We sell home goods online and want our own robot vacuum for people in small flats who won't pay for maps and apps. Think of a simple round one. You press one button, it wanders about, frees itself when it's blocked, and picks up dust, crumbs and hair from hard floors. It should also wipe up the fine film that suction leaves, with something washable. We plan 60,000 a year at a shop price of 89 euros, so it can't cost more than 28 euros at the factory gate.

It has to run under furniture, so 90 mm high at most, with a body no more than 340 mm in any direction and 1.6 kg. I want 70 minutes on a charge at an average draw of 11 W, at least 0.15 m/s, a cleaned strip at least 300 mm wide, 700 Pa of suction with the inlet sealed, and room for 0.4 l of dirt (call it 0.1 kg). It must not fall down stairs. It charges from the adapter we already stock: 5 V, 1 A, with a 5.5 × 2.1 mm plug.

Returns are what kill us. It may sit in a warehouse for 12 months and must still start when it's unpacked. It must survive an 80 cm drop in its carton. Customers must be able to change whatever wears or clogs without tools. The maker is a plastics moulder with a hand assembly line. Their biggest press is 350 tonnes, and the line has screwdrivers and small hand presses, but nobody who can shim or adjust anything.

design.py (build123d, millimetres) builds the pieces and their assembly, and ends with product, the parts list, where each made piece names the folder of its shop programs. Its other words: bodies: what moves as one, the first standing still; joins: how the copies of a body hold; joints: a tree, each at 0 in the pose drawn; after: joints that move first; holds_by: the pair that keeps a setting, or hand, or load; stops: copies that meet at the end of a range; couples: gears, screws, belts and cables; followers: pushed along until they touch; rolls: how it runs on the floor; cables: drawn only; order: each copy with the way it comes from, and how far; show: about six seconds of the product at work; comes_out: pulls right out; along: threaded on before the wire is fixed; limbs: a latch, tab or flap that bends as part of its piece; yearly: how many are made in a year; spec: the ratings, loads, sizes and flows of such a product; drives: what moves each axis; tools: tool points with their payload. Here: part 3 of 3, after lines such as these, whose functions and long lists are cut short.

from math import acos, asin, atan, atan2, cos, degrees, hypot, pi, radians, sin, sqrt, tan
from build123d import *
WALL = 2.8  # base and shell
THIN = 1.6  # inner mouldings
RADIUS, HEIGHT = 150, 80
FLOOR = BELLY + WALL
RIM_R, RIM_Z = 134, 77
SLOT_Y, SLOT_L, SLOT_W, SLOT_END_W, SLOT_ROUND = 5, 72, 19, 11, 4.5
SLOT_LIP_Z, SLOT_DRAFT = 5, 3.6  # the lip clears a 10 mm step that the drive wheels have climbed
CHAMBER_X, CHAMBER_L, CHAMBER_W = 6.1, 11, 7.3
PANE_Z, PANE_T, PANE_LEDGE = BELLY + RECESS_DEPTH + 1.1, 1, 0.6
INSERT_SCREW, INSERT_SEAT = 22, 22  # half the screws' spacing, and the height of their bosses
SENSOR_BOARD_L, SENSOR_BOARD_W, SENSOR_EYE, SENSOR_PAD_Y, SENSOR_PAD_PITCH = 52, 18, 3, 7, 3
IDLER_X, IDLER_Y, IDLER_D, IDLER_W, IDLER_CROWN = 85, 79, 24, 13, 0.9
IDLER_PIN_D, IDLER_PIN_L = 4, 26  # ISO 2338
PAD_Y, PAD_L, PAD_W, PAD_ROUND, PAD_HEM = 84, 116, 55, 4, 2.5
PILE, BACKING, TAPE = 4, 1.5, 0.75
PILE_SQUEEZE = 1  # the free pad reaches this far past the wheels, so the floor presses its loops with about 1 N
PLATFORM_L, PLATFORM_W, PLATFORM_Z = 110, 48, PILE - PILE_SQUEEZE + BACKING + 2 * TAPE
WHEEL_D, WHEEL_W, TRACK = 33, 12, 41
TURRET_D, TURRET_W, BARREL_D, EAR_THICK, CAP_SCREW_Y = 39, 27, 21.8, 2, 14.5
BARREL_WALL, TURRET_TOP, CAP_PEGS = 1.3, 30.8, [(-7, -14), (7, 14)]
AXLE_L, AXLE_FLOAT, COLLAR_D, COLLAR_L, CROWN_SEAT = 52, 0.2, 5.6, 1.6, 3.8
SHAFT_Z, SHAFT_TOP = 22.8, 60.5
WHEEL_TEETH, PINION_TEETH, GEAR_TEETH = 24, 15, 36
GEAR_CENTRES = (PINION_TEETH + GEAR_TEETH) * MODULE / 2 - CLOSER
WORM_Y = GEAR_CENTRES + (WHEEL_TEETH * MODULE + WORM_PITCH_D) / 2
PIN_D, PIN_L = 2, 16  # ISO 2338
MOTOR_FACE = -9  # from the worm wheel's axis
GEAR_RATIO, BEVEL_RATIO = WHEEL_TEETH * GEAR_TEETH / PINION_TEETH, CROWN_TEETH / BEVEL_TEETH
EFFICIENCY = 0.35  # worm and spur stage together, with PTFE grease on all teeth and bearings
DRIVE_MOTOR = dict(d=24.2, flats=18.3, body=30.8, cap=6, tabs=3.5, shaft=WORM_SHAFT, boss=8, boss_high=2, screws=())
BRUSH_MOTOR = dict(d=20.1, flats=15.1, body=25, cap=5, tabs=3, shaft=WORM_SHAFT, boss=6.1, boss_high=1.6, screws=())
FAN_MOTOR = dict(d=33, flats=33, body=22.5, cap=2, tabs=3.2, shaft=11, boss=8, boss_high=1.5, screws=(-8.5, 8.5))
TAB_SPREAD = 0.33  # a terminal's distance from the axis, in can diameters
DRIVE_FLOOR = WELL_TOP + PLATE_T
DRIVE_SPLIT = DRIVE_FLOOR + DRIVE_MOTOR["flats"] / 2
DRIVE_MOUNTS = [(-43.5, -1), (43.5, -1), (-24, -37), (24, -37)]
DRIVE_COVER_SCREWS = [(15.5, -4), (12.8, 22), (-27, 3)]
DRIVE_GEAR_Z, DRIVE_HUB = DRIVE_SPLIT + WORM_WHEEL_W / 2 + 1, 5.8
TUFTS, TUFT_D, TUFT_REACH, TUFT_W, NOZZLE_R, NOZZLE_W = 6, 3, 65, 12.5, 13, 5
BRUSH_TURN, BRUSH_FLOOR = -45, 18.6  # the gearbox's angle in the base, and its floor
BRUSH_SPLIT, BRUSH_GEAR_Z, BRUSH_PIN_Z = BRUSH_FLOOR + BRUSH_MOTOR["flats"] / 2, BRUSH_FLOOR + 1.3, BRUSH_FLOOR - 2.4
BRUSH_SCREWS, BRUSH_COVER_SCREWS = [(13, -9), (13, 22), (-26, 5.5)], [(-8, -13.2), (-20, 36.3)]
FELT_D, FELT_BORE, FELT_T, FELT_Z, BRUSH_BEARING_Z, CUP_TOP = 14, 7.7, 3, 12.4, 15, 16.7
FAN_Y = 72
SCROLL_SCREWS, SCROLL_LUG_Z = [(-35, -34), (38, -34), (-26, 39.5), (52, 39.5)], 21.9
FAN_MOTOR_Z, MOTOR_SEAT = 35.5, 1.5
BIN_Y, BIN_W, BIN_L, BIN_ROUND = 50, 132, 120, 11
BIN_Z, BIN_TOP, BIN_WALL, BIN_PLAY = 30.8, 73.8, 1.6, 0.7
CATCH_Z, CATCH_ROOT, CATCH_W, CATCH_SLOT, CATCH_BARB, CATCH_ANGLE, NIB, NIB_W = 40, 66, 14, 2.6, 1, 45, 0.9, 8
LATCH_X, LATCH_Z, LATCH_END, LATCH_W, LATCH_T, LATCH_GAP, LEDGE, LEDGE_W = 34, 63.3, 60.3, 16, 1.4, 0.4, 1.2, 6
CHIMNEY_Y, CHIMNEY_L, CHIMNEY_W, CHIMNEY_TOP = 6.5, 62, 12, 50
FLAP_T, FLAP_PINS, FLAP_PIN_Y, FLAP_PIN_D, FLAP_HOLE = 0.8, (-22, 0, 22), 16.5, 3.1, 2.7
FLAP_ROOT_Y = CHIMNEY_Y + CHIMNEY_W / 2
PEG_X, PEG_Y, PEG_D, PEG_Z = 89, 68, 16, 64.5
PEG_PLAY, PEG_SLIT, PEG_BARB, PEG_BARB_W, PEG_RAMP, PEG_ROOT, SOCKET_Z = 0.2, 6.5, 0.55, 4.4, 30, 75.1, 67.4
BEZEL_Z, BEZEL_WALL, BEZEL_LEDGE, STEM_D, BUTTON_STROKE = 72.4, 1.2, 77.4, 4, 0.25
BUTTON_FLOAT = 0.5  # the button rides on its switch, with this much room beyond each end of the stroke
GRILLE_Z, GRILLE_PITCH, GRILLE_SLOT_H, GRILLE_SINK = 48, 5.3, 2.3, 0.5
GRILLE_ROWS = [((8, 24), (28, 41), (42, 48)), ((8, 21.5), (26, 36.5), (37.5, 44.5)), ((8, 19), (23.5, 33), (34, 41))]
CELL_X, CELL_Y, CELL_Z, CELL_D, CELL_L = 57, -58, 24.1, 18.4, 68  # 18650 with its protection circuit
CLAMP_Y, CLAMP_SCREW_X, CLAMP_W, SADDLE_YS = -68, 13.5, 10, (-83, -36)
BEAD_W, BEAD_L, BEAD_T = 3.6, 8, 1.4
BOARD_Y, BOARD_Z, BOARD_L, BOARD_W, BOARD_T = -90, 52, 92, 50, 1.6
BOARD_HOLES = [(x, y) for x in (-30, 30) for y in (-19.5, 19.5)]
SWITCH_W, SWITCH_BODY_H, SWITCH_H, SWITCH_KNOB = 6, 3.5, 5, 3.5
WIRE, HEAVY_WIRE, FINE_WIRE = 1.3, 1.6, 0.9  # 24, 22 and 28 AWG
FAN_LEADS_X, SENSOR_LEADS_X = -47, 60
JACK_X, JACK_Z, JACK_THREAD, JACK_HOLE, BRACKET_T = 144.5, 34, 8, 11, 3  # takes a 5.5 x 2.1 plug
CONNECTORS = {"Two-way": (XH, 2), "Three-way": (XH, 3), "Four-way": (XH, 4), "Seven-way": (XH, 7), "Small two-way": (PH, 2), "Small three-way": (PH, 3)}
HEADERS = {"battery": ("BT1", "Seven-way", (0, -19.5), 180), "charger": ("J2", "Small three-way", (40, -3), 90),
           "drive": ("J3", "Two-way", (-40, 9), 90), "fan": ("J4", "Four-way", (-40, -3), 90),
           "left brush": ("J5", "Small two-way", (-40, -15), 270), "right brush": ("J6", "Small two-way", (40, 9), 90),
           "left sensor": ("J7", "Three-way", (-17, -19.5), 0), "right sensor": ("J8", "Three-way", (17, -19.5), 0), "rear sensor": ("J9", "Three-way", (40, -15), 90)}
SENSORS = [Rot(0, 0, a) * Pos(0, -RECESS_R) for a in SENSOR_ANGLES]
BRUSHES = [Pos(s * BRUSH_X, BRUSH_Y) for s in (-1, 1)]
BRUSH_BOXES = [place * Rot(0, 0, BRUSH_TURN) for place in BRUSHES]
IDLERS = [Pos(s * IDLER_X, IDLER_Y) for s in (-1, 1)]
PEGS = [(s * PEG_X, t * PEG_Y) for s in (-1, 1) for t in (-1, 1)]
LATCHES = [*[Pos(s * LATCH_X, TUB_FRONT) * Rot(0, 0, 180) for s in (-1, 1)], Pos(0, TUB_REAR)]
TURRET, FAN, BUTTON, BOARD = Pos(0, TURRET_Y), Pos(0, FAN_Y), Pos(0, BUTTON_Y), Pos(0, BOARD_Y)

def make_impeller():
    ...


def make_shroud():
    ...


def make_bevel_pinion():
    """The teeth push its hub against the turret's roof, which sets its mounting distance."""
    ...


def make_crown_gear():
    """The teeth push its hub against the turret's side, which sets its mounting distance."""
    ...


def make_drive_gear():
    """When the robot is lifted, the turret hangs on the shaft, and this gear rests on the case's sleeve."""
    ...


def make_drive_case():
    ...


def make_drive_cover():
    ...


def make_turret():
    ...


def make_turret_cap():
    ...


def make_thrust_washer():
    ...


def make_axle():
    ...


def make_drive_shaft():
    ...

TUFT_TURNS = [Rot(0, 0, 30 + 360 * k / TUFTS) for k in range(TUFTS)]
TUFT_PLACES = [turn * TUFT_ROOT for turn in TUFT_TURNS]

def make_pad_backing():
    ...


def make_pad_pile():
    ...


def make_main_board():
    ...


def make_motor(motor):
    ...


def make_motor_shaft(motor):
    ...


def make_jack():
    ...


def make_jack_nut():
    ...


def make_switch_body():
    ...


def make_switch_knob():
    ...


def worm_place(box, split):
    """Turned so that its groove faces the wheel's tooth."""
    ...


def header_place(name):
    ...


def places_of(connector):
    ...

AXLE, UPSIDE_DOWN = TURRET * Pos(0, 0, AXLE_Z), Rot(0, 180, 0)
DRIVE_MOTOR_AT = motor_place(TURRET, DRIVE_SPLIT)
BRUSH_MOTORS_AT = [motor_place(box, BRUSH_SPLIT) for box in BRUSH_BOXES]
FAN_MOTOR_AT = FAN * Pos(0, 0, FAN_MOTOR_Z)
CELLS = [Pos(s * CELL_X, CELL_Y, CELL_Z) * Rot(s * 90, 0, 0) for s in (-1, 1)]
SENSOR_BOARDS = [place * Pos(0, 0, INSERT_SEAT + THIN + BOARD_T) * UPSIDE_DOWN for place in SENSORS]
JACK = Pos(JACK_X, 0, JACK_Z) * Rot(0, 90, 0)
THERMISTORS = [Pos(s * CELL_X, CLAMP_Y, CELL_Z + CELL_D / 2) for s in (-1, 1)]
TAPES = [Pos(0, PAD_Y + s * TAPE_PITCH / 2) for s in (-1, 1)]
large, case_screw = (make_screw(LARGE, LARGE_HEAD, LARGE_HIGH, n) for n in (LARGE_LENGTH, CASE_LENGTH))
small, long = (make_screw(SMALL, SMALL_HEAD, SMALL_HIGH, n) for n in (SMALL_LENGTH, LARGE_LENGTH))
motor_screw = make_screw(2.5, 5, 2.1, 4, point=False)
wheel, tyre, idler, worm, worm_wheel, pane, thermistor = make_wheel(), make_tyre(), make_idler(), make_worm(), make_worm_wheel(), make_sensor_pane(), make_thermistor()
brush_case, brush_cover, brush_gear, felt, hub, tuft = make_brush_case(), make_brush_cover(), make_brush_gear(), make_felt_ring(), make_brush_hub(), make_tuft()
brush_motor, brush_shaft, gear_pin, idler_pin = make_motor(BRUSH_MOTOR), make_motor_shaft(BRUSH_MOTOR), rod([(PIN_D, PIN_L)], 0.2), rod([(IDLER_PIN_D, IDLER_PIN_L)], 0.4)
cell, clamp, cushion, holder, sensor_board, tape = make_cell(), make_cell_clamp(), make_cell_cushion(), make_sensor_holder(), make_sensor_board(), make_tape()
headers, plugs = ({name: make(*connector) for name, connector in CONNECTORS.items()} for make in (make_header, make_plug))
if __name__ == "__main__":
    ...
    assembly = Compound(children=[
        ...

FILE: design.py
        FAN_MOTOR_AT * make_motor(FAN_MOTOR),  # Fan motor-1
        FAN_MOTOR_AT * make_motor_shaft(FAN_MOTOR),  # Fan motor shaft-1
        *[FAN_MOTOR_AT * Pos(x, 0, MOTOR_SEAT) * motor_screw for x in FAN_MOTOR["screws"]],  # Fan motor screw
        FAN * make_impeller(),  # Impeller-1
        FAN * make_shroud(),  # Impeller shroud-1
        *[FAN * Pos(*at, SCROLL_LUG_Z + 2 * THIN) * large for at in SCROLL_SCREWS],  # Scroll screw
        TURRET * make_turret(),  # Turret-1
        TURRET * make_turret_cap(),  # Turret cap-1
        *[AXLE * Pos(0, s * CAP_SCREW_Y, -EAR_THICK) * UPSIDE_DOWN * small for s in (-1, 1)],  # Cap screw
        AXLE * Pos(-AXLE_L / 2, 0) * Rot(0, 90, 0) * make_axle(),  # Axle-1
        AXLE * Rot(0, 90, 0) * make_crown_gear(),  # Crown gear-1
        *[AXLE * Pos(s * TRACK / 2, 0) * Rot(0, s * 90, 0) * wheel for s in (-1, 1)],  # Wheel

        *[AXLE * Pos(s * TRACK / 2, 0) * Rot(0, -90, 0) * tyre for s in (-1, 1)],  # Tyre
        TURRET * Pos(0, 0, SHAFT_Z) * make_drive_shaft(),  # Drive shaft-1
        AXLE * make_bevel_pinion(),  # Bevel pinion-1
        TURRET * Pos(0, 0, DRIVE_GEAR_Z) * make_drive_gear(),  # Drive gear-1
        TURRET * Pos(0, 0, TURRET_TOP) * make_thrust_washer(),  # Thrust washer-1
        TURRET * make_drive_case(),  # Drive case-1
        TURRET * make_drive_cover(),  # Drive cover-1
        DRIVE_MOTOR_AT * make_motor(DRIVE_MOTOR),  # Drive motor-1
        DRIVE_MOTOR_AT * make_motor_shaft(DRIVE_MOTOR),  # Drive motor shaft-1
        *[TURRET * Pos(*at, DRIVE_SPLIT + THIN) * large for at in DRIVE_COVER_SCREWS],  # Drive cover screw
        *[TURRET * Pos(*at, DRIVE_FLOOR) * large for at in DRIVE_MOUNTS],  # Drive screw
        *[worm_place(box, BRUSH_SPLIT) * worm for box in BRUSH_BOXES],  # Worm
        worm_place(TURRET, DRIVE_SPLIT) * worm,  # Worm-3
        *[box * Pos(0, GEAR_CENTRES, BRUSH_SPLIT) * UPSIDE_DOWN * worm_wheel for box in BRUSH_BOXES],  # Worm wheel
        TURRET * Pos(0, GEAR_CENTRES, DRIVE_SPLIT) * worm_wheel,  # Worm wheel-3
        *[box * Pos(0, GEAR_CENTRES, BRUSH_PIN_Z) * gear_pin for box in BRUSH_BOXES],  # Gear pin
        TURRET * Pos(0, GEAR_CENTRES, DRIVE_FLOOR + DRIVE_MOTOR["flats"] - PIN_L) * gear_pin,  # Gear pin-3
        *[box * brush_case for box in BRUSH_BOXES],  # Brush case
        *[box * brush_cover for box in BRUSH_BOXES],  # Brush cover
        *[at * brush_motor for at in BRUSH_MOTORS_AT],  # Brush motor
        *[at * brush_shaft for at in BRUSH_MOTORS_AT],  # Brush motor shaft
        *[box * Pos(*at, BRUSH_SPLIT + THIN) * large for box in BRUSH_BOXES for at in BRUSH_SCREWS],  # Brush screw
        *[box * Pos(*at, BRUSH_SPLIT + THIN) * small for box in BRUSH_BOXES for at in BRUSH_COVER_SCREWS],  # Gearbox screw
        *[at * Rot(0, 0, 90) * brush_gear for at in BRUSHES],  # Brush gear
        *[at * Pos(0, 0, FELT_Z) * felt for at in BRUSHES],  # Felt ring
        *[at * hub for at in BRUSHES],  # Brush hub
        *[at * turn * tuft for at in BRUSHES for turn in TUFT_TURNS],  # Tuft
        *[at * Pos(0, 0, IDLER_D / 2) * Rot(0, 90, 0) * idler for at in IDLERS],  # Idler
        *[at * Pos(-IDLER_PIN_L / 2, 0, IDLER_D / 2) * Rot(0, 90, 0) * idler_pin for at in IDLERS],  # Idler pin
        *[at * holder for at in SENSORS],  # Sensor holder
        *[at * sensor_board for at in SENSOR_BOARDS],  # Sensor board
        *[at * Pos(s * INSERT_SCREW, 0, INSERT_SEAT + THIN + BOARD_T) * long for at in SENSORS for s in (-1, 1)],  # Sensor screw
        *[SENSORS[-1] * Pos(s * CHAMBER_X, 0, PANE_Z) * pane for s in (-1, 1)],  # Sensor pane
        *[Pos(s * CELL_X, CLAMP_Y, FLOOR) * cushion for s in (-1, 1)],  # Cell cushion
        *[at * cell for at in CELLS],  # Cell
        *[Pos(s * CELL_X, CLAMP_Y, CELL_Z) * clamp for s in (-1, 1)],  # Cell clamp
        *[Pos(s * CELL_X + t * CLAMP_SCREW_X, CLAMP_Y, CELL_Z + THIN) * small for s in (-1, 1) for t in (-1, 1)],  # Clamp screw
        *[at * thermistor for at in THERMISTORS],  # Thermistor
        JACK * make_jack(),  # Charging socket-1
        JACK * Pos(0, 0, -BRACKET_T - 4.1) * make_jack_nut(),  # Socket nut-1
        BOARD * Pos(0, 0, BOARD_Z) * make_main_board(),  # Main board-1
        *[BOARD * Pos(*at, BOARD_Z + BOARD_T) * small for at in BOARD_HOLES],  # Board screw
        BUTTON * Pos(0, 0, BOARD_Z + BOARD_T) * make_switch_body(),  # Switch-1
        BUTTON * Pos(0, 0, BOARD_Z + BOARD_T) * make_switch_knob(),  # Switch knob-1
        *[at * headers["Two-way"] for at in places_of("Two-way")],  # Two-way header
        *[at * plugs["Two-way"] for at in places_of("Two-way")],  # Two-way plug
        *[at * headers["Three-way"] for at in places_of("Three-way")],  # Three-way header
        *[at * plugs["Three-way"] for at in places_of("Three-way")],  # Three-way plug
        *[at * headers["Four-way"] for at in places_of("Four-way")],  # Four-way header
        *[at * plugs["Four-way"] for at in places_of("Four-way")],  # Four-way plug
        *[at * headers["Seven-way"] for at in places_of("Seven-way")],  # Seven-way header
        *[at * plugs["Seven-way"] for at in places_of("Seven-way")],  # Seven-way plug
        *[at * headers["Small two-way"] for at in places_of("Small two-way")],  # Small two-way header
        *[at * plugs["Small two-way"] for at in places_of("Small two-way")],  # Small two-way plug
        *[at * headers["Small three-way"] for at in places_of("Small three-way")],  # Small three-way header
        *[at * plugs["Small three-way"] for at in places_of("Small three-way")],  # Small three-way plug
        *[at * Pos(0, 0, PLATFORM_Z - TAPE) * tape for at in TAPES],  # Hook tape
        *[at * Pos(0, 0, PLATFORM_Z - 2 * TAPE) * tape for at in TAPES],  # Loop tape
        Pos(0, PAD_Y, PILE - PILE_SQUEEZE) * make_pad_backing(),  # Pad backing-1
        Pos(0, PAD_Y) * make_pad_pile(),  # Pad pile-1
    ])


# Product

def point(place, x=0, y=0, z=0):
    return [round(v, 3) for v in (place * Pos(x, y, z)).position]


def way(place, x=0, y=0, z=1):
    return [round(v, 4) for v in (place * Pos(x, y, z)).position - place.position]


def copies(name, count, first=1):
    return [f"{name}-{k}" for k in range(first, first + count)]


def made(name, material, finish, **more):
    return {name: {"folder": name.lower().replace(" ", "_"), "material": material, "finish": finish, **more}}


def bought(names, what, material, finish, grams, **more):
    """One bought unit: its pieces, and the grams of each."""
    return {name: {"bought": what, "material": material, "finish": finish, "grams": g, **(more if name == names[0] else {})} for name, g in zip(names, grams)}


def hinge(name, place, on="frame", **more):
    return {"name": name, "type": "hinge", "on": on, "moves": name, "at": point(place), "axis": way(place), **more}


def limb(name, copy, xs, ys, zs, at, axis, angle, **more):
    return {"name": name, "of": copy, "box": [[end(span) for span in (xs, ys, zs)] for end in (min, max)], "at": at, "axis": axis, "range": [0, angle], **more}


def put(names, source=None, travel=30):
    step = {"put": [names] if isinstance(names, str) else names}
    return {**step, "from": list(source), "travel": travel} if source else step


def group(name, *steps):
    return {"group": name, "steps": list(steps)}


def brush_steps(k):
    """Builds one side brush's gearbox, and the brush."""
    n = k + 1
    return [group(f"brush motor {n}", put([f"Brush motor-{n}", f"Brush motor shaft-{n}"]), put(f"Worm-{n}", way(BRUSH_MOTORS_AT[k]), 12)),
            group(f"brush drive {n}", put(f"Brush case-{n}"), put(f"Gear pin-{n}", UP), put(f"Brush gear-{n}", UP), put(f"Worm wheel-{n}", UP),
                  put(f"@brush motor {n}", UP), put(f"Brush cover-{n}", UP), put(copies("Gearbox screw", 2, 2 * k + 1), UP)),
            group(f"brush {n}", put(f"Brush hub-{n}"), *[put(f"Tuft-{TUFTS * k + i + 1}", way(place, 1, 0, 0), 8) for i, place in enumerate(TUFT_PLACES)])]


UP, DOWN, LEFT, RIGHT, AHEAD = (0, 0, 1), (0, 0, -1), (-1, 0, 0), (1, 0, 0), (0, -1, 0)
SIDES = ("left", "right")
# How far, in degrees, each snap bends aside to let go
PRONGS = {f"{end} {side} prong": 4.5 for side in SIDES for end in ("front", "rear")}
CATCHES, STIRRUPS = {f"{side} catch": 2.2 for side in SIDES}, {f"{side} stirrup": 6 for side in (*SIDES, "rear")}
BIN_OUT = {**PRONGS, "lid": 110, **CATCHES, "bin": 60}
BLACK, WHITE, MILKY = "#1b1b1d plastic", "#eeeae0 plastic", "#dcdde3 plastic"
HEADER_COPIES, PLUG_COPIES = ([c for name in CONNECTORS for c in copies(f"{name} {kind}", len(places_of(name)))] for kind in ("header", "plug"))


def lead(header, pin, d, colour, *corners):
    """A wire that rises from one way of a plug, and runs by its corners, each rounded to 3.3 diameters, to a terminal."""
    series, ways = CONNECTORS[HEADERS[header][1]]
    start = Vector(point(header_place(header), (pin - (ways + 1) / 2) * series["pitch"], 0, series["top"]))
    return wire(d, colour, start, start + Vector(0, 0, 3.4 * d), *[Vector(start.X if x is None else x, start.Y if y is None else y, start.Z + 3.4 * d if z is None else z) for x, y, z in corners])


def wire(d, colour, *corners):
    corners = [Vector(c) for c in corners]
    ways = [(b - a).normalized() for a, b in zip(corners, corners[1:])]
    stops = [(corners[0], ways[0])]
    for corner, before, after in zip(corners[1:], ways, ways[1:]):
        reach = 3.3 * d * tan(radians(before.get_angle(after)) / 2)
        stops += [(corner - before * reach, before), (corner + after * reach, after)]
    stops.append((corners[-1], ways[-1]))
    return {"d": d, "finish": f"{colour} plastic", "through": [["frame", [round(v, 2) for v in at], [round(v, 3) for v in heading]] for at, heading in stops]}


def motor_leads(header, box, motor, split, colours, *corners, pins=(1, 2)):
    """Two leads that come down behind a lying motor and end on its terminals."""
    x = MOTOR_FACE - motor["body"] - motor["tabs"]
    ends = [WORM_Y + s * TAB_SPREAD * motor["d"] for s in (1, -1)]
    return [lead(header, pin, WIRE, colour, *[(cx + gap, cy, None if cz is None else cz + gap) for cx, cy, cz in corners], point(box, x - 9 - gap, y, split + 13), point(box, x - 9 - gap, y, split), point(box, x, y, split))
            for pin, colour, y, gap in zip(pins, colours, ends, (0.0, 2.0))]


CELL_FRONT, CELL_REAR, DROP_Y = CELL_Y - CELL_L / 2, CELL_Y + CELL_L / 2, BOARD_Y - BOARD_W / 2 - 6
SENSOR_WIRES = [(1, "red", SENSOR_PAD_PITCH), (2, "yellow", 0), (3, "black", -SENSOR_PAD_PITCH)]
FAN_TAB_X, FAN_TAB_Z = TAB_SPREAD * FAN_MOTOR["d"], FAN_MOTOR_Z - FAN_MOTOR["body"] - 2.4
# Rails: the battery, two protected cells in series, 7.4 V, 1.5 A mean and 2.9 A at most, through the resettable 2 A fuse F1; 5 V, 70 mA, from the regulator U2;
# the charger's input, 5 V, 1 A, from the socket by J2. At rest the controller U1 turns off every pull-up and the sensors, and the board draws under 40 uA.
# Battery, mid tap and a thermistor on each cell: one plug, BT1. U5 reads the left thermistor, and U1 the right one.
# Drive motor: bridge U3, pulsed down to 0.166 m/s on a fuller charge and limited to 1.82 A, by J3; U1 reads its shunt, and reverses it on a stall.
# Fan motor, 0.95 A: transistor Q1, by J4; U1 starts it softly, holds it to 1.1 A by its shunt, or to 0.6 A while the drive takes over 1.4 A, and stops it on a jam.
# Brush motors, 0.2 A each, pulsed to 6 V: transistor Q2, by J5 and J6; U1 reads their shunt and stops them on a jam, and each has a resettable 0.3 A fuse, F2 and F3.
# Both brush plugs have plus on way 1; the left motor has its leads the other way round on its terminals, so that the brushes counter-rotate.
# Drop sensors: lamps pulsed by Q5, by J7, J8 and J9; U1 takes the difference between lamp on and off, and none means no floor.
# The button works SW1, on which the controller starts or cuts all four motors. There are no brakes or encoders.
CABLES = [
    lead("battery", 1, HEAVY_WIRE, "red", (None, DROP_Y, None), (None, DROP_Y, CELL_Z + 2), (CELL_X, CELL_FRONT - 11.5, CELL_Z), (CELL_X, CELL_FRONT, CELL_Z)),
    lead("battery", 2, HEAVY_WIRE, "black", (None, DROP_Y, None), (None, DROP_Y, CELL_Z + 2), (-CELL_X, CELL_FRONT - 11.5, CELL_Z), (-CELL_X, CELL_FRONT, CELL_Z)),
    wire(HEAVY_WIRE, "white", (-CELL_X, CELL_REAR, CELL_Z), (-CELL_X, CELL_REAR + 15, CELL_Z), (CELL_X, CELL_REAR + 15, CELL_Z), (CELL_X, CELL_REAR, CELL_Z)),
    lead("battery", 3, FINE_WIRE, "blue", (None, DROP_Y - 2, None), (None, DROP_Y - 2, CELL_Z + 15), (CELL_X, DROP_Y + 4, CELL_Z + 15), (CELL_X, CELL_REAR + 7, CELL_Z + 15),
         (CELL_X, CELL_REAR + 7, CELL_Z + 2.2), (CELL_X, CELL_REAR, CELL_Z + 2.2)),
    *[lead("battery", pin, FINE_WIRE, "white", (None, DROP_Y, None), (None, DROP_Y, CELL_Z + z), point(bead, x, -33, BEAD_T / 2), point(bead, x, -BEAD_L / 2, BEAD_T / 2))
      for bead, s, pins in zip(THERMISTORS, (-1, 1), ((7, 6), (4, 5))) for pin, x, z in zip(pins, (-0.7 * s, 0.7 * s), (10.8, 9.3))],
    *[lead("charger", pin, WIRE, colour, (72 + y, None, None), (112 + y, -55, 48), (JACK_X - 22 + y, -16, JACK_Z + 7), (JACK_X - 22 + y, -y, JACK_Z), (JACK_X - 13, -y, JACK_Z))
      for pin, colour, y in ((1, "red", 2.4), (3, "black", -2.4))],
    *motor_leads("drive", TURRET, DRIVE_MOTOR, DRIVE_SPLIT, ("blue", "blue"), (-54, None, None)),
    *motor_leads("left brush", BRUSH_BOXES[0], BRUSH_MOTOR, BRUSH_SPLIT, ("black", "red"), (-68, None, None), (-80, -78, 44), pins=(2, 1)),
    *motor_leads("right brush", BRUSH_BOXES[1], BRUSH_MOTOR, BRUSH_SPLIT, ("red", "black"), (60, None, 66), (74, -45, 44)),
    *[lead("fan", pin, WIRE, colour, (-61 + 2 * dx, None, None), (-61 + 2 * dx, -62, 42), (FAN_LEADS_X + dx, -17.5, 42), (FAN_LEADS_X + dx, -17.5, FLOOR + 1.2),
           (FAN_LEADS_X + dx, FAN_Y - 12, FLOOR + 1.2), (FAN_LEADS_X + dx, y, FAN_TAB_Z), *end)
      for pin, colour, dx, y, end in ((1, "yellow", -0.7, FAN_Y + 10, [(FAN_TAB_X, FAN_Y + 10, FAN_TAB_Z), (FAN_TAB_X, FAN_Y + 1.6, FAN_TAB_Z)]),
                                      (4, "green", 0.7, FAN_Y, [(-FAN_TAB_X - 0.2, FAN_Y, FAN_TAB_Z)]))],
    *[lead(f"{side} sensor", pin, FINE_WIRE, colour, (s * 42, DROP_Y + s * 1.5 * (pin - 2), None), point(board, x, SENSOR_PAD_Y, -25), point(board, x, SENSOR_PAD_Y, 0))
      for side, s, board in zip(SIDES, (-1, 1), SENSOR_BOARDS) for pin, colour, x in SENSOR_WIRES],
    *[lead("rear sensor", pin, FINE_WIRE, colour, (50 + dx, None, None), (50 + dx, None, 44), (50 + dx, -17.5, 44), (50 + dx, -17.5, FLOOR + 0.8), (50 + dx, 0, FLOOR + 0.8),
           (SENSOR_LEADS_X + dx, 25, FLOOR + 0.8), (SENSOR_LEADS_X + dx, 122 + dx, FLOOR + 0.8), (SENSOR_LEADS_X + dx, 122 + dx, 36 + dx),
           point(SENSOR_BOARDS[-1], x, SENSOR_PAD_Y, -11 - dx), point(SENSOR_BOARDS[-1], x, SENSOR_PAD_Y, 0))
      for (pin, colour, x), dx in zip(SENSOR_WIRES, (-1.1, 0, 1.1))],
]

product = {
    "name": "Round robot vacuum cleaner",
    "yearly": 60000,
    "pieces": {
        **{k: v for name in ("Base", "Shell", "Front band", "Inlet frame", "Scroll", "Scroll cover", "Turret cap", "Sensor holder", "Cell clamp")
           for k, v in made(name, "ABS", BLACK).items()},
        **{k: v for name in ("Turret", "Drive cover", "Brush case", "Brush cover") for k, v in made(name, "acetal (POM)", BLACK).items()},
        **made("Lid", "ABS", "#5c5a58 plastic"), **made("Bezel", "ABS", "chrome"), **made("Button", "PC", "#58585a plastic"),
        **made("Bin", "PP", MILKY), **made("Bin cover", "PP", MILKY), **made("Filter frame", "ABS", "grey plastic"), **made("Filter cap", "ABS", "grey plastic"),
        **made("Flap", "silicone", "#8a8898 rubber"), **made("Scraper", "TPE", "#2c2c32 rubber"), **made("Sensor pane", "PC", "#2a2a2c plastic"),
        # The gaskets are soft, semi-closed EPDM foam of about 4 kPa; the cushions are firm, double-sided foam tape
        **made("Inlet gasket", "foam", "black foam"), **made("Fan gasket", "foam", "black foam"), **made("Cell cushion", "foam", "black foam"),
        **made("Felt ring", "felt", "dark grey felt"),
        **made("Impeller", "PA6", MILKY), **made("Impeller shroud", "PA6", MILKY),
        **made("Drive case", "PA6", BLACK), **made("Wheel", "PP", BLACK), **made("Tyre", "TPE", "#242426 rubber"), **made("Idler", "PP", "#55565a plastic"),
        **made("Axle", "stainless steel 304", "stainless steel"), **made("Drive shaft", "stainless steel 304", "stainless steel"),
        **made("Crown gear", "PA6", WHITE), **made("Bevel pinion", "acetal (POM)", WHITE), **made("Drive gear", "PA6", WHITE),
        **made("Worm", "brass C360", "brass"), **made("Worm wheel", "acetal (POM)", WHITE), **made("Brush gear", "PA6", BLACK),
        **made("Thrust washer", "PA6", WHITE), **made("Brush hub", "PP", BLACK),
        **made("Pad backing", "fabric", "#a9cdee fabric"), **made("Pad pile", "fabric", "#6db5e0 fabric"),
        **made("Main board", "FR4", "green"), **made("Sensor board", "FR4", "black"),
        **{name: {"bought": "TAPPING 2.9x9.5", "finish": "zinc steel"} for name in ("Scroll screw", "Drive cover screw", "Drive screw", "Brush screw")},
        **{name: {"bought": "TAPPING 2.2x6.5", "finish": "zinc steel"} for name in ("Inlet screw", "Cap screw", "Gearbox screw", "Clamp screw", "Board screw")},
        "Case screw": {"bought": "TAPPING 2.9x13", "finish": "blackened steel"},
        "Sensor screw": {"bought": "TAPPING 2.2x9.5", "finish": "zinc steel"},
        "Fan motor screw": {"bought": "ISO7045 M2.5x4"},  # with a thread-locking patch
        "Gear pin": {"bought": "ISO2338 2x16"},
        "Idler pin": {"bought": "ISO2338 4x26", "finish": "blackened steel"},
        "Socket nut": {"bought": "ISO4035 M8x1"},
        "Charging socket": {"bought": "JACK 5.5x2.1"},
        **bought(["Drive motor", "Drive motor shaft"], "small brushed DC motor 280, 7.4 V, 16250 rpm, knurled shaft", "steel", "zinc steel", [41.5, 0.38]),
        **bought(["Brush motor", "Brush motor shaft"], "small brushed DC motor 130, 6 V, 12500 rpm, knurled shaft", "steel", "zinc steel", [16.6, 0.38]),
        **bought(["Fan motor", "Fan motor shaft"], "small brushed DC motor 520, 7.4 V, 15000 rpm, 7 W, knurled shaft", "steel", "zinc steel", [68, 0.35],
                 threads=[{"male": False, "d": 2.5, "pitch": 0.45, "from": [x, 0, 0], "to": [x, 0, -3]} for x in FAN_MOTOR["screws"]]),
        **bought(["Cell"], "lithium-ion cell 18650, 3.7 V 1800 mAh, with protection circuit", "steel", "#8a62a8 plastic", [44]),
        **bought(["Thermistor"], "NTC thermistor 10 k, film type", "epoxy", "black plastic", [0.1]),
        **bought(["Switch", "Switch knob"], "tactile switch 6 x 6 x 5, surface mount, 1.6 N", "PA6", "black plastic", [0.25, 0.034]),
        **{k: v for name, (series, ways) in CONNECTORS.items() for kind in ("header", "plug")
           for k, v in bought([f"{name} {kind}"], f"JST {series['name']} connector {kind} {series[kind].format(ways)}, {series['amps']} A", "PA6", "white plastic", [series["way_grams"] * ways]).items()},
        **bought(["Tuft"], "bundle of nylon bristles, 0.2 filament, 58 long", "PA6", "#c9c4bc plastic", [0.5], flexible=True),
        # Pleated media is sold by the metre; 40 pleats of it are cut off, and their ends glued to a ring
        **bought(["Filter"], "pleated filter media, polyester nonwoven 180 g/m2, 18 wide, pleats 8.5 deep", "fabric", "white fabric", [2.4]),
        **bought(["Hook tape", "Loop tape"], "hook-and-loop tape 16 wide, hook side self-adhesive", "fabric", "black fabric", [0.5, 0.5]),
    },
    "bodies": {
        "frame": ["Base-1"],
        "swivel": ["Turret-1", "Turret cap-1", *copies("Cap screw", 2)],
        "axle": ["Axle-1", "Crown gear-1", *copies("Wheel", 2), *copies("Tyre", 2)],
        "drive shaft": ["Drive shaft-1", "Bevel pinion-1", "Drive gear-1"],
        "drive worm wheel": ["Worm wheel-3"],
        "drive rotor": ["Drive motor shaft-1", "Worm-3"],
        **{f"{side} brush": [f"Brush gear-{k + 1}", f"Brush hub-{k + 1}", *copies("Tuft", TUFTS, TUFTS * k + 1)] for k, side in enumerate(SIDES)},
        **{f"{side} worm wheel": [f"Worm wheel-{k + 1}"] for k, side in enumerate(SIDES)},
        **{f"{side} rotor": [f"Brush motor shaft-{k + 1}", f"Worm-{k + 1}"] for k, side in enumerate(SIDES)},
        **{f"{side} idler": [f"Idler-{k + 1}"] for k, side in enumerate(SIDES)},
        "fan": ["Fan motor shaft-1", "Impeller-1", "Impeller shroud-1"],
        "button": ["Button-1"],
        "switch": ["Switch knob-1"],
        "lid": ["Lid-1"],
        "bin": ["Bin-1", "Flap-1", "Filter-1", "Filter frame-1", "Filter cap-1"],
        "bin cover": ["Bin cover-1"],
    },
    "joins": [
        ["Front band-1", "Shell-1", "snap"], ["Bezel-1", "Shell-1", "glue"],
        # The flap is stretched over beaded pins, as the tyres are over their rims' ridges
        ["Flap-1", "Bin-1", "press"], ["Filter frame-1", "Bin-1", "press"], ["Filter-1", "Filter frame-1", "glue"], ["Filter cap-1", "Filter-1", "glue"], ["Scraper-1", "Base-1", "press"],
        ["Inlet gasket-1", "Inlet frame-1", "glue"], ["Fan gasket-1", "Scroll cover-1", "glue"],
        ["Impeller-1", "Fan motor shaft-1", "press"], ["Impeller shroud-1", "Impeller-1", "weld"],
        ["Crown gear-1", "Axle-1", "press"], ["Bevel pinion-1", "Drive shaft-1", "press"], ["Drive gear-1", "Drive shaft-1", "press"],
        ["Worm-3", "Drive motor shaft-1", "press"], ["Gear pin-3", "Drive case-1", "press"],
        *[join for n in (1, 2) for join in (
            [f"Wheel-{n}", "Axle-1", "press"], [f"Tyre-{n}", f"Wheel-{n}", "press"], [f"Worm-{n}", f"Brush motor shaft-{n}", "press"],
            [f"Gear pin-{n}", f"Brush case-{n}", "press"], [f"Brush hub-{n}", f"Brush gear-{n}", "snap"],
            [f"Cell cushion-{n}", "Base-1", "glue"], [f"Cell-{n}", f"Cell cushion-{n}", "glue"], [f"Thermistor-{n}", f"Cell-{n}", "glue"], [f"Sensor pane-{n}", "Sensor holder-3", "glue"],
            [f"Idler pin-{n}", "Base-1", "snap"], [f"Hook tape-{n}", "Base-1", "glue"], [f"Loop tape-{n}", "Pad backing-1", "sew"])],
        *[[tuft, f"Brush hub-{k // TUFTS + 1}", "press"] for k, tuft in enumerate(copies("Tuft", 2 * TUFTS))],
        ["Pad pile-1", "Pad backing-1", "sew"],
        *[[part, "Main board-1", "solder"] for part in ("Switch-1", *HEADER_COPIES)],
        # A plug is held by two small detents
        *[[plug, header, "press"] for plug, header in zip(PLUG_COPIES, HEADER_COPIES)],
    ],
    # The turret is a differential on the drive shaft. While the thrust washer's drag and the two tyres on one axle hold it straight, the shaft turns the axle;
    # when the body is blocked, one tyre slips and it swings round, which takes 0.065 N m at a tyre friction of 1, and 0.1 N m at 1.4.
    "joints": [
        hinge("drive shaft", TURRET * Pos(0, 0, DRIVE_GEAR_Z)),
        hinge("swivel", AXLE, "drive shaft"),
        hinge("axle", AXLE * Rot(0, 90, 0), "swivel"),
        hinge("drive worm wheel", TURRET * Pos(0, GEAR_CENTRES, DRIVE_SPLIT)),
        hinge("drive rotor", DRIVE_MOTOR_AT),
        *[joint for k, side in enumerate(SIDES) for joint in (
            hinge(f"{side} brush", BRUSHES[k] * Pos(0, 0, BRUSH_FLOOR)), hinge(f"{side} worm wheel", BRUSH_BOXES[k] * Pos(0, GEAR_CENTRES, BRUSH_SPLIT)),
            hinge(f"{side} rotor", BRUSH_MOTORS_AT[k]), hinge(f"{side} idler", IDLERS[k] * Pos(0, 0, IDLER_D / 2) * Rot(0, 90, 0)))],
        hinge("fan", FAN_MOTOR_AT),
        {"name": "button", "type": "slide", "on": "frame", "moves": "button", "at": point(BUTTON, z=BEZEL_Z), "axis": DOWN, "range": [-BUTTON_FLOAT, BUTTON_STROKE]},
        {"name": "switch", "type": "slide", "on": "frame", "moves": "switch", "at": point(BUTTON, z=BOARD_Z + BOARD_T + SWITCH_H), "axis": DOWN, "range": [0, BUTTON_STROKE]},
        {"name": "lid", "type": "slide", "on": "frame", "moves": "lid", "at": [0, 0, RIM_Z], "axis": UP, "range": [0, 110], "comes_out": True, "holds_by": "hand", "after": PRONGS},
        {"name": "bin", "type": "slide", "on": "frame", "moves": "bin", "at": [0, BIN_Y, BIN_Z], "axis": UP, "range": [0, 60], "comes_out": True, "holds_by": "hand",
         "after": {**PRONGS, "lid": 110, **CATCHES}},
        {"name": "bin cover", "type": "slide", "on": "bin", "moves": "bin cover", "at": [0, BIN_Y, BIN_TOP], "axis": UP, "range": [0, 25], "comes_out": True,
         "holds_by": ["Bin cover-1", "Bin-1"], "after": {**BIN_OUT, **STIRRUPS}},
    ],
    "limbs": [
        {"name": "flap", "of": "Flap-1", "box": [[-CHIMNEY_L, -CHIMNEY_W, -1], [CHIMNEY_L, FLAP_ROOT_Y, 2 * FLAP_T]],
         "at": [0, FLAP_ROOT_Y, CHIMNEY_TOP + FLAP_T], "axis": LEFT, "range": [0, 45]},
        *[limb(name, "Lid-1", (x + s * 5.5, x + s * 10), (y - 4, y + 4), (PEG_Z - 1, PEG_ROOT), (x + s * 7, y, PEG_ROOT), (0, s, 0), angle)
          for (name, angle), (x, y), s in zip(PRONGS.items(), PEGS, (-1, -1, 1, 1))],
        *[limb(name, "Shell-1", (s * (BIN_W / 2 - 1.5), s * (BIN_W / 2 + 4)), (BIN_Y - CATCH_W / 2 - 1, BIN_Y + CATCH_W / 2 + 1), (CATCH_Z - 1, CATCH_ROOT - 0.2),
               (s * (BIN_W / 2 + 1.5), BIN_Y, CATCH_ROOT), (0, -s, 0), angle) for (name, angle), s in zip(CATCHES.items(), (-1, 1))],
        # The cover is opened once the bin is out of its pocket
        *[limb(name, "Bin cover-1", (x - LATCH_W, x + LATCH_W), (y, y + s * 2.5), (LATCH_END - 1, BIN_TOP - 0.1), (x, y + s * (LATCH_GAP + LATCH_T / 2), BIN_TOP), (s, 0, 0), angle, after=BIN_OUT)
          for (name, angle), s, (x, y, _) in zip(STIRRUPS.items(), (-1, -1, 1), map(point, LATCHES))],
    ],
    "stops": [{"joint": "button", "at": -BUTTON_FLOAT, "between": ["Button-1", "Bezel-1"]}, {"joint": "button", "at": BUTTON_STROKE, "between": ["Button-1", "Switch knob-1"]}],
    "followers": [{"joint": "switch", "between": ["Switch knob-1", "Button-1"], "toward": -1}],
    "couples": [
        {"follows": "swivel", "drive": "axle", "ratio": BEVEL_RATIO, "between": ["Bevel pinion-1", "Crown gear-1"]},
        {"follows": "drive worm wheel", "drive": "drive shaft", "ratio": -GEAR_TEETH / PINION_TEETH, "between": ["Worm wheel-3", "Drive gear-1"]},
        {"follows": "drive rotor", "drive": "drive worm wheel", "ratio": WHEEL_TEETH, "between": ["Worm-3", "Worm wheel-3"]},
        *[couple for n, side in enumerate(SIDES, 1) for couple in (
            {"follows": f"{side} worm wheel", "drive": f"{side} brush", "ratio": -GEAR_TEETH / PINION_TEETH, "between": [f"Worm wheel-{n}", f"Brush gear-{n}"]},
            {"follows": f"{side} rotor", "drive": f"{side} worm wheel", "ratio": WHEEL_TEETH, "between": [f"Worm-{n}", f"Worm wheel-{n}"]})],
    ],
    # Torques are the motors' rated and stall torques through the gearing; the peaks of drive and fan are those of their current limits.
    # At its current limit the fan draws 3.8 l/s: 7.6 m/s under the slot's lip, and 4 m/s up the duct. Sealed, it speeds up and gives over 800 Pa
    "drives": [
        {"joint": "drive shaft", "by": ["Drive motor-1", "Drive motor shaft-1"], "rated": round(0.002 * GEAR_RATIO * EFFICIENCY, 3), "peak": round(0.0065 * GEAR_RATIO * EFFICIENCY, 3), "speed": 1150},
        *[{"joint": f"{side} brush", "by": [f"Brush motor-{n}", f"Brush motor shaft-{n}"], "rated": round(0.0007 * GEAR_RATIO * EFFICIENCY, 3),
           "peak": round(0.0036 * GEAR_RATIO * EFFICIENCY, 3), "speed": 1050} for n, side in enumerate(SIDES, 1)],
        {"joint": "fan", "by": ["Fan motor-1", "Fan motor shaft-1"], "rated": 0.004, "peak": 0.0046, "speed": 75000},
    ],
    "rolls": {"along": AHEAD, "wheels": [["axle", "Tyre-1", "Tyre-2"], ["left idler", "Idler-1"], ["right idler", "Idler-2"]], "driven_by": "axle"},
    "cables": CABLES,
    "tools": [{"on": "Bin-1", "at": [0, BIN_Y, BIN_Z + 20], "payload_kg": 0.1}],
    "order": [
        group("axle", put("Axle-1"), put("Crown gear-1", RIGHT), put("Wheel-1", LEFT), put("Wheel-2", RIGHT), put("Tyre-1", LEFT), put("Tyre-2", RIGHT)),
        group("shaft", put("Drive shaft-1"), put("Drive gear-1", UP)),
        group("turret", put("Turret-1"), put("Thrust washer-1", UP)),
        group("drive motor", put(["Drive motor-1", "Drive motor shaft-1"]), put("Worm-3", RIGHT, 12)),
        # The closed gearbox is turned over for the turret; the bevel pinion, which keeps the turret on, is pressed with an anvil under the shaft's top
        group("drive unit", put("Drive case-1"), put("Gear pin-3", UP), put("Worm wheel-3", UP), put("@shaft", UP, 45), put("@drive motor", UP), put("Drive cover-1", UP),
              put(copies("Drive cover screw", 3), UP), put("@turret", DOWN, 45), put("Bevel pinion-1", DOWN), put("@axle", DOWN), put("Turret cap-1", DOWN), put(copies("Cap screw", 2), DOWN)),
        *brush_steps(0), *brush_steps(1),
        group("impeller", put("Impeller-1"), put("Impeller shroud-1", UP)),
        group("fan unit", put("Scroll-1"), put(["Fan motor-1", "Fan motor shaft-1"], DOWN, 40), put(copies("Fan motor screw", 2), UP), put("@impeller", UP, 40),
              put("Scroll cover-1", UP), put("Fan gasket-1", UP)),
        *[group(f"idler {n}", put(f"Idler-{n}"), put(f"Idler pin-{n}", RIGHT)) for n in (1, 2)],
        group("board", put("Main board-1"), put(["Switch-1", "Switch knob-1"], UP), put(HEADER_COPIES, UP)),
        group("shell", put("Shell-1"), put("Front band-1", AHEAD, 110), put("Button-1", UP), put("Bezel-1", UP)),
        group("filter", put("Filter frame-1"), put("Filter-1", UP), put("Filter cap-1", UP)),
        group("bin", put("Bin-1"), put("Flap-1", UP), put("@filter", UP), put("Bin cover-1", UP)),
        group("pad", put("Pad backing-1"), put("Pad pile-1", DOWN), put(["Loop tape-1", "Hook tape-1"], UP), put(["Loop tape-2", "Hook tape-2"], UP)),
        put("Base-1"), put("@idler 1", DOWN), put("@idler 2", DOWN), put("Scraper-1", DOWN),
        put(copies("Sensor holder", 3), UP), put(copies("Sensor pane", 2), UP), put(copies("Sensor board", 3), UP), put(copies("Sensor screw", 6), UP),
        put("Inlet frame-1", UP), put(copies("Inlet screw", 3), UP), put("Inlet gasket-1", UP),
        put(copies("Cell cushion", 2), UP), put(copies("Cell", 2), UP), put(copies("Thermistor", 2), UP), put(copies("Cell clamp", 2), UP), put(copies("Clamp screw", 4), UP),
        put("Charging socket-1", RIGHT), put("Socket nut-1", LEFT, 12),
        put("@drive unit", UP, 70), put(copies("Drive screw", 4), UP),
        put(copies("Felt ring", 2), UP), put("@brush drive 1", UP, 60), put("@brush drive 2", UP, 60), put(copies("Brush screw", 6), UP),
        put("@fan unit", UP, 60), put(copies("Scroll screw", 4), UP),
        put("@board", UP), put(copies("Board screw", 4), UP), put(PLUG_COPIES, UP),
        put("@shell", UP, 70), put(copies("Case screw", 5), DOWN, 70),
        put("@bin", UP, 60), put("Lid-1", UP), put("@brush 1", DOWN), put("@brush 2", DOWN), put("@pad", DOWN),
    ],
    "show": [
        {"move": {"button": BUTTON_STROKE}, "seconds": 0.2},
        {"move": {"button": 0, "flap": 25}, "light": True, "seconds": 0.2},
        *[{"move": {"drive shaft": -BEVEL_RATIO * axle - turret, "axle": axle, "left brush": 1000 * t, "right brush": -1000 * t, "fan": 5000 * t}, "seconds": seconds, "steady": True}
          for axle, turret, t, seconds in ((1080, 0, 1.8, 1.8), (1080, 360, 2.88, 1.1), (1800, 360, 3.96, 1.1))],
        {"move": {"flap": 0, **PRONGS}, "seconds": 0.1},
        {"move": {"lid": 110}, "seconds": 0.6},
        {"move": CATCHES, "seconds": 0.1},
        {"move": {"bin": 60}, "seconds": 0.5},
        {"move": {"bin": 0}, "seconds": 0.4},
        {"move": dict.fromkeys(CATCHES, 0), "seconds": 0.1},
        {"move": {"lid": 0}, "seconds": 0.4},
        {"move": dict.fromkeys(PRONGS, 0), "seconds": 0.1},
    ],
    "spec": {"size": [None, 2 * RADIUS, HEIGHT], "grams": 1400, "volts": 7.4, "watts": 11, "run_hours": 70 / 60,
             "flows": [{"of": "air", "bar": 0.01, "in": [0, SLOT_Y, SLOT_LIP_Z + 2], "out": [sum(GRILLE_ROWS[0][0]) / 2, RADIUS - WALL, GRILLE_Z], "open": {"flap": 25}}]},
}
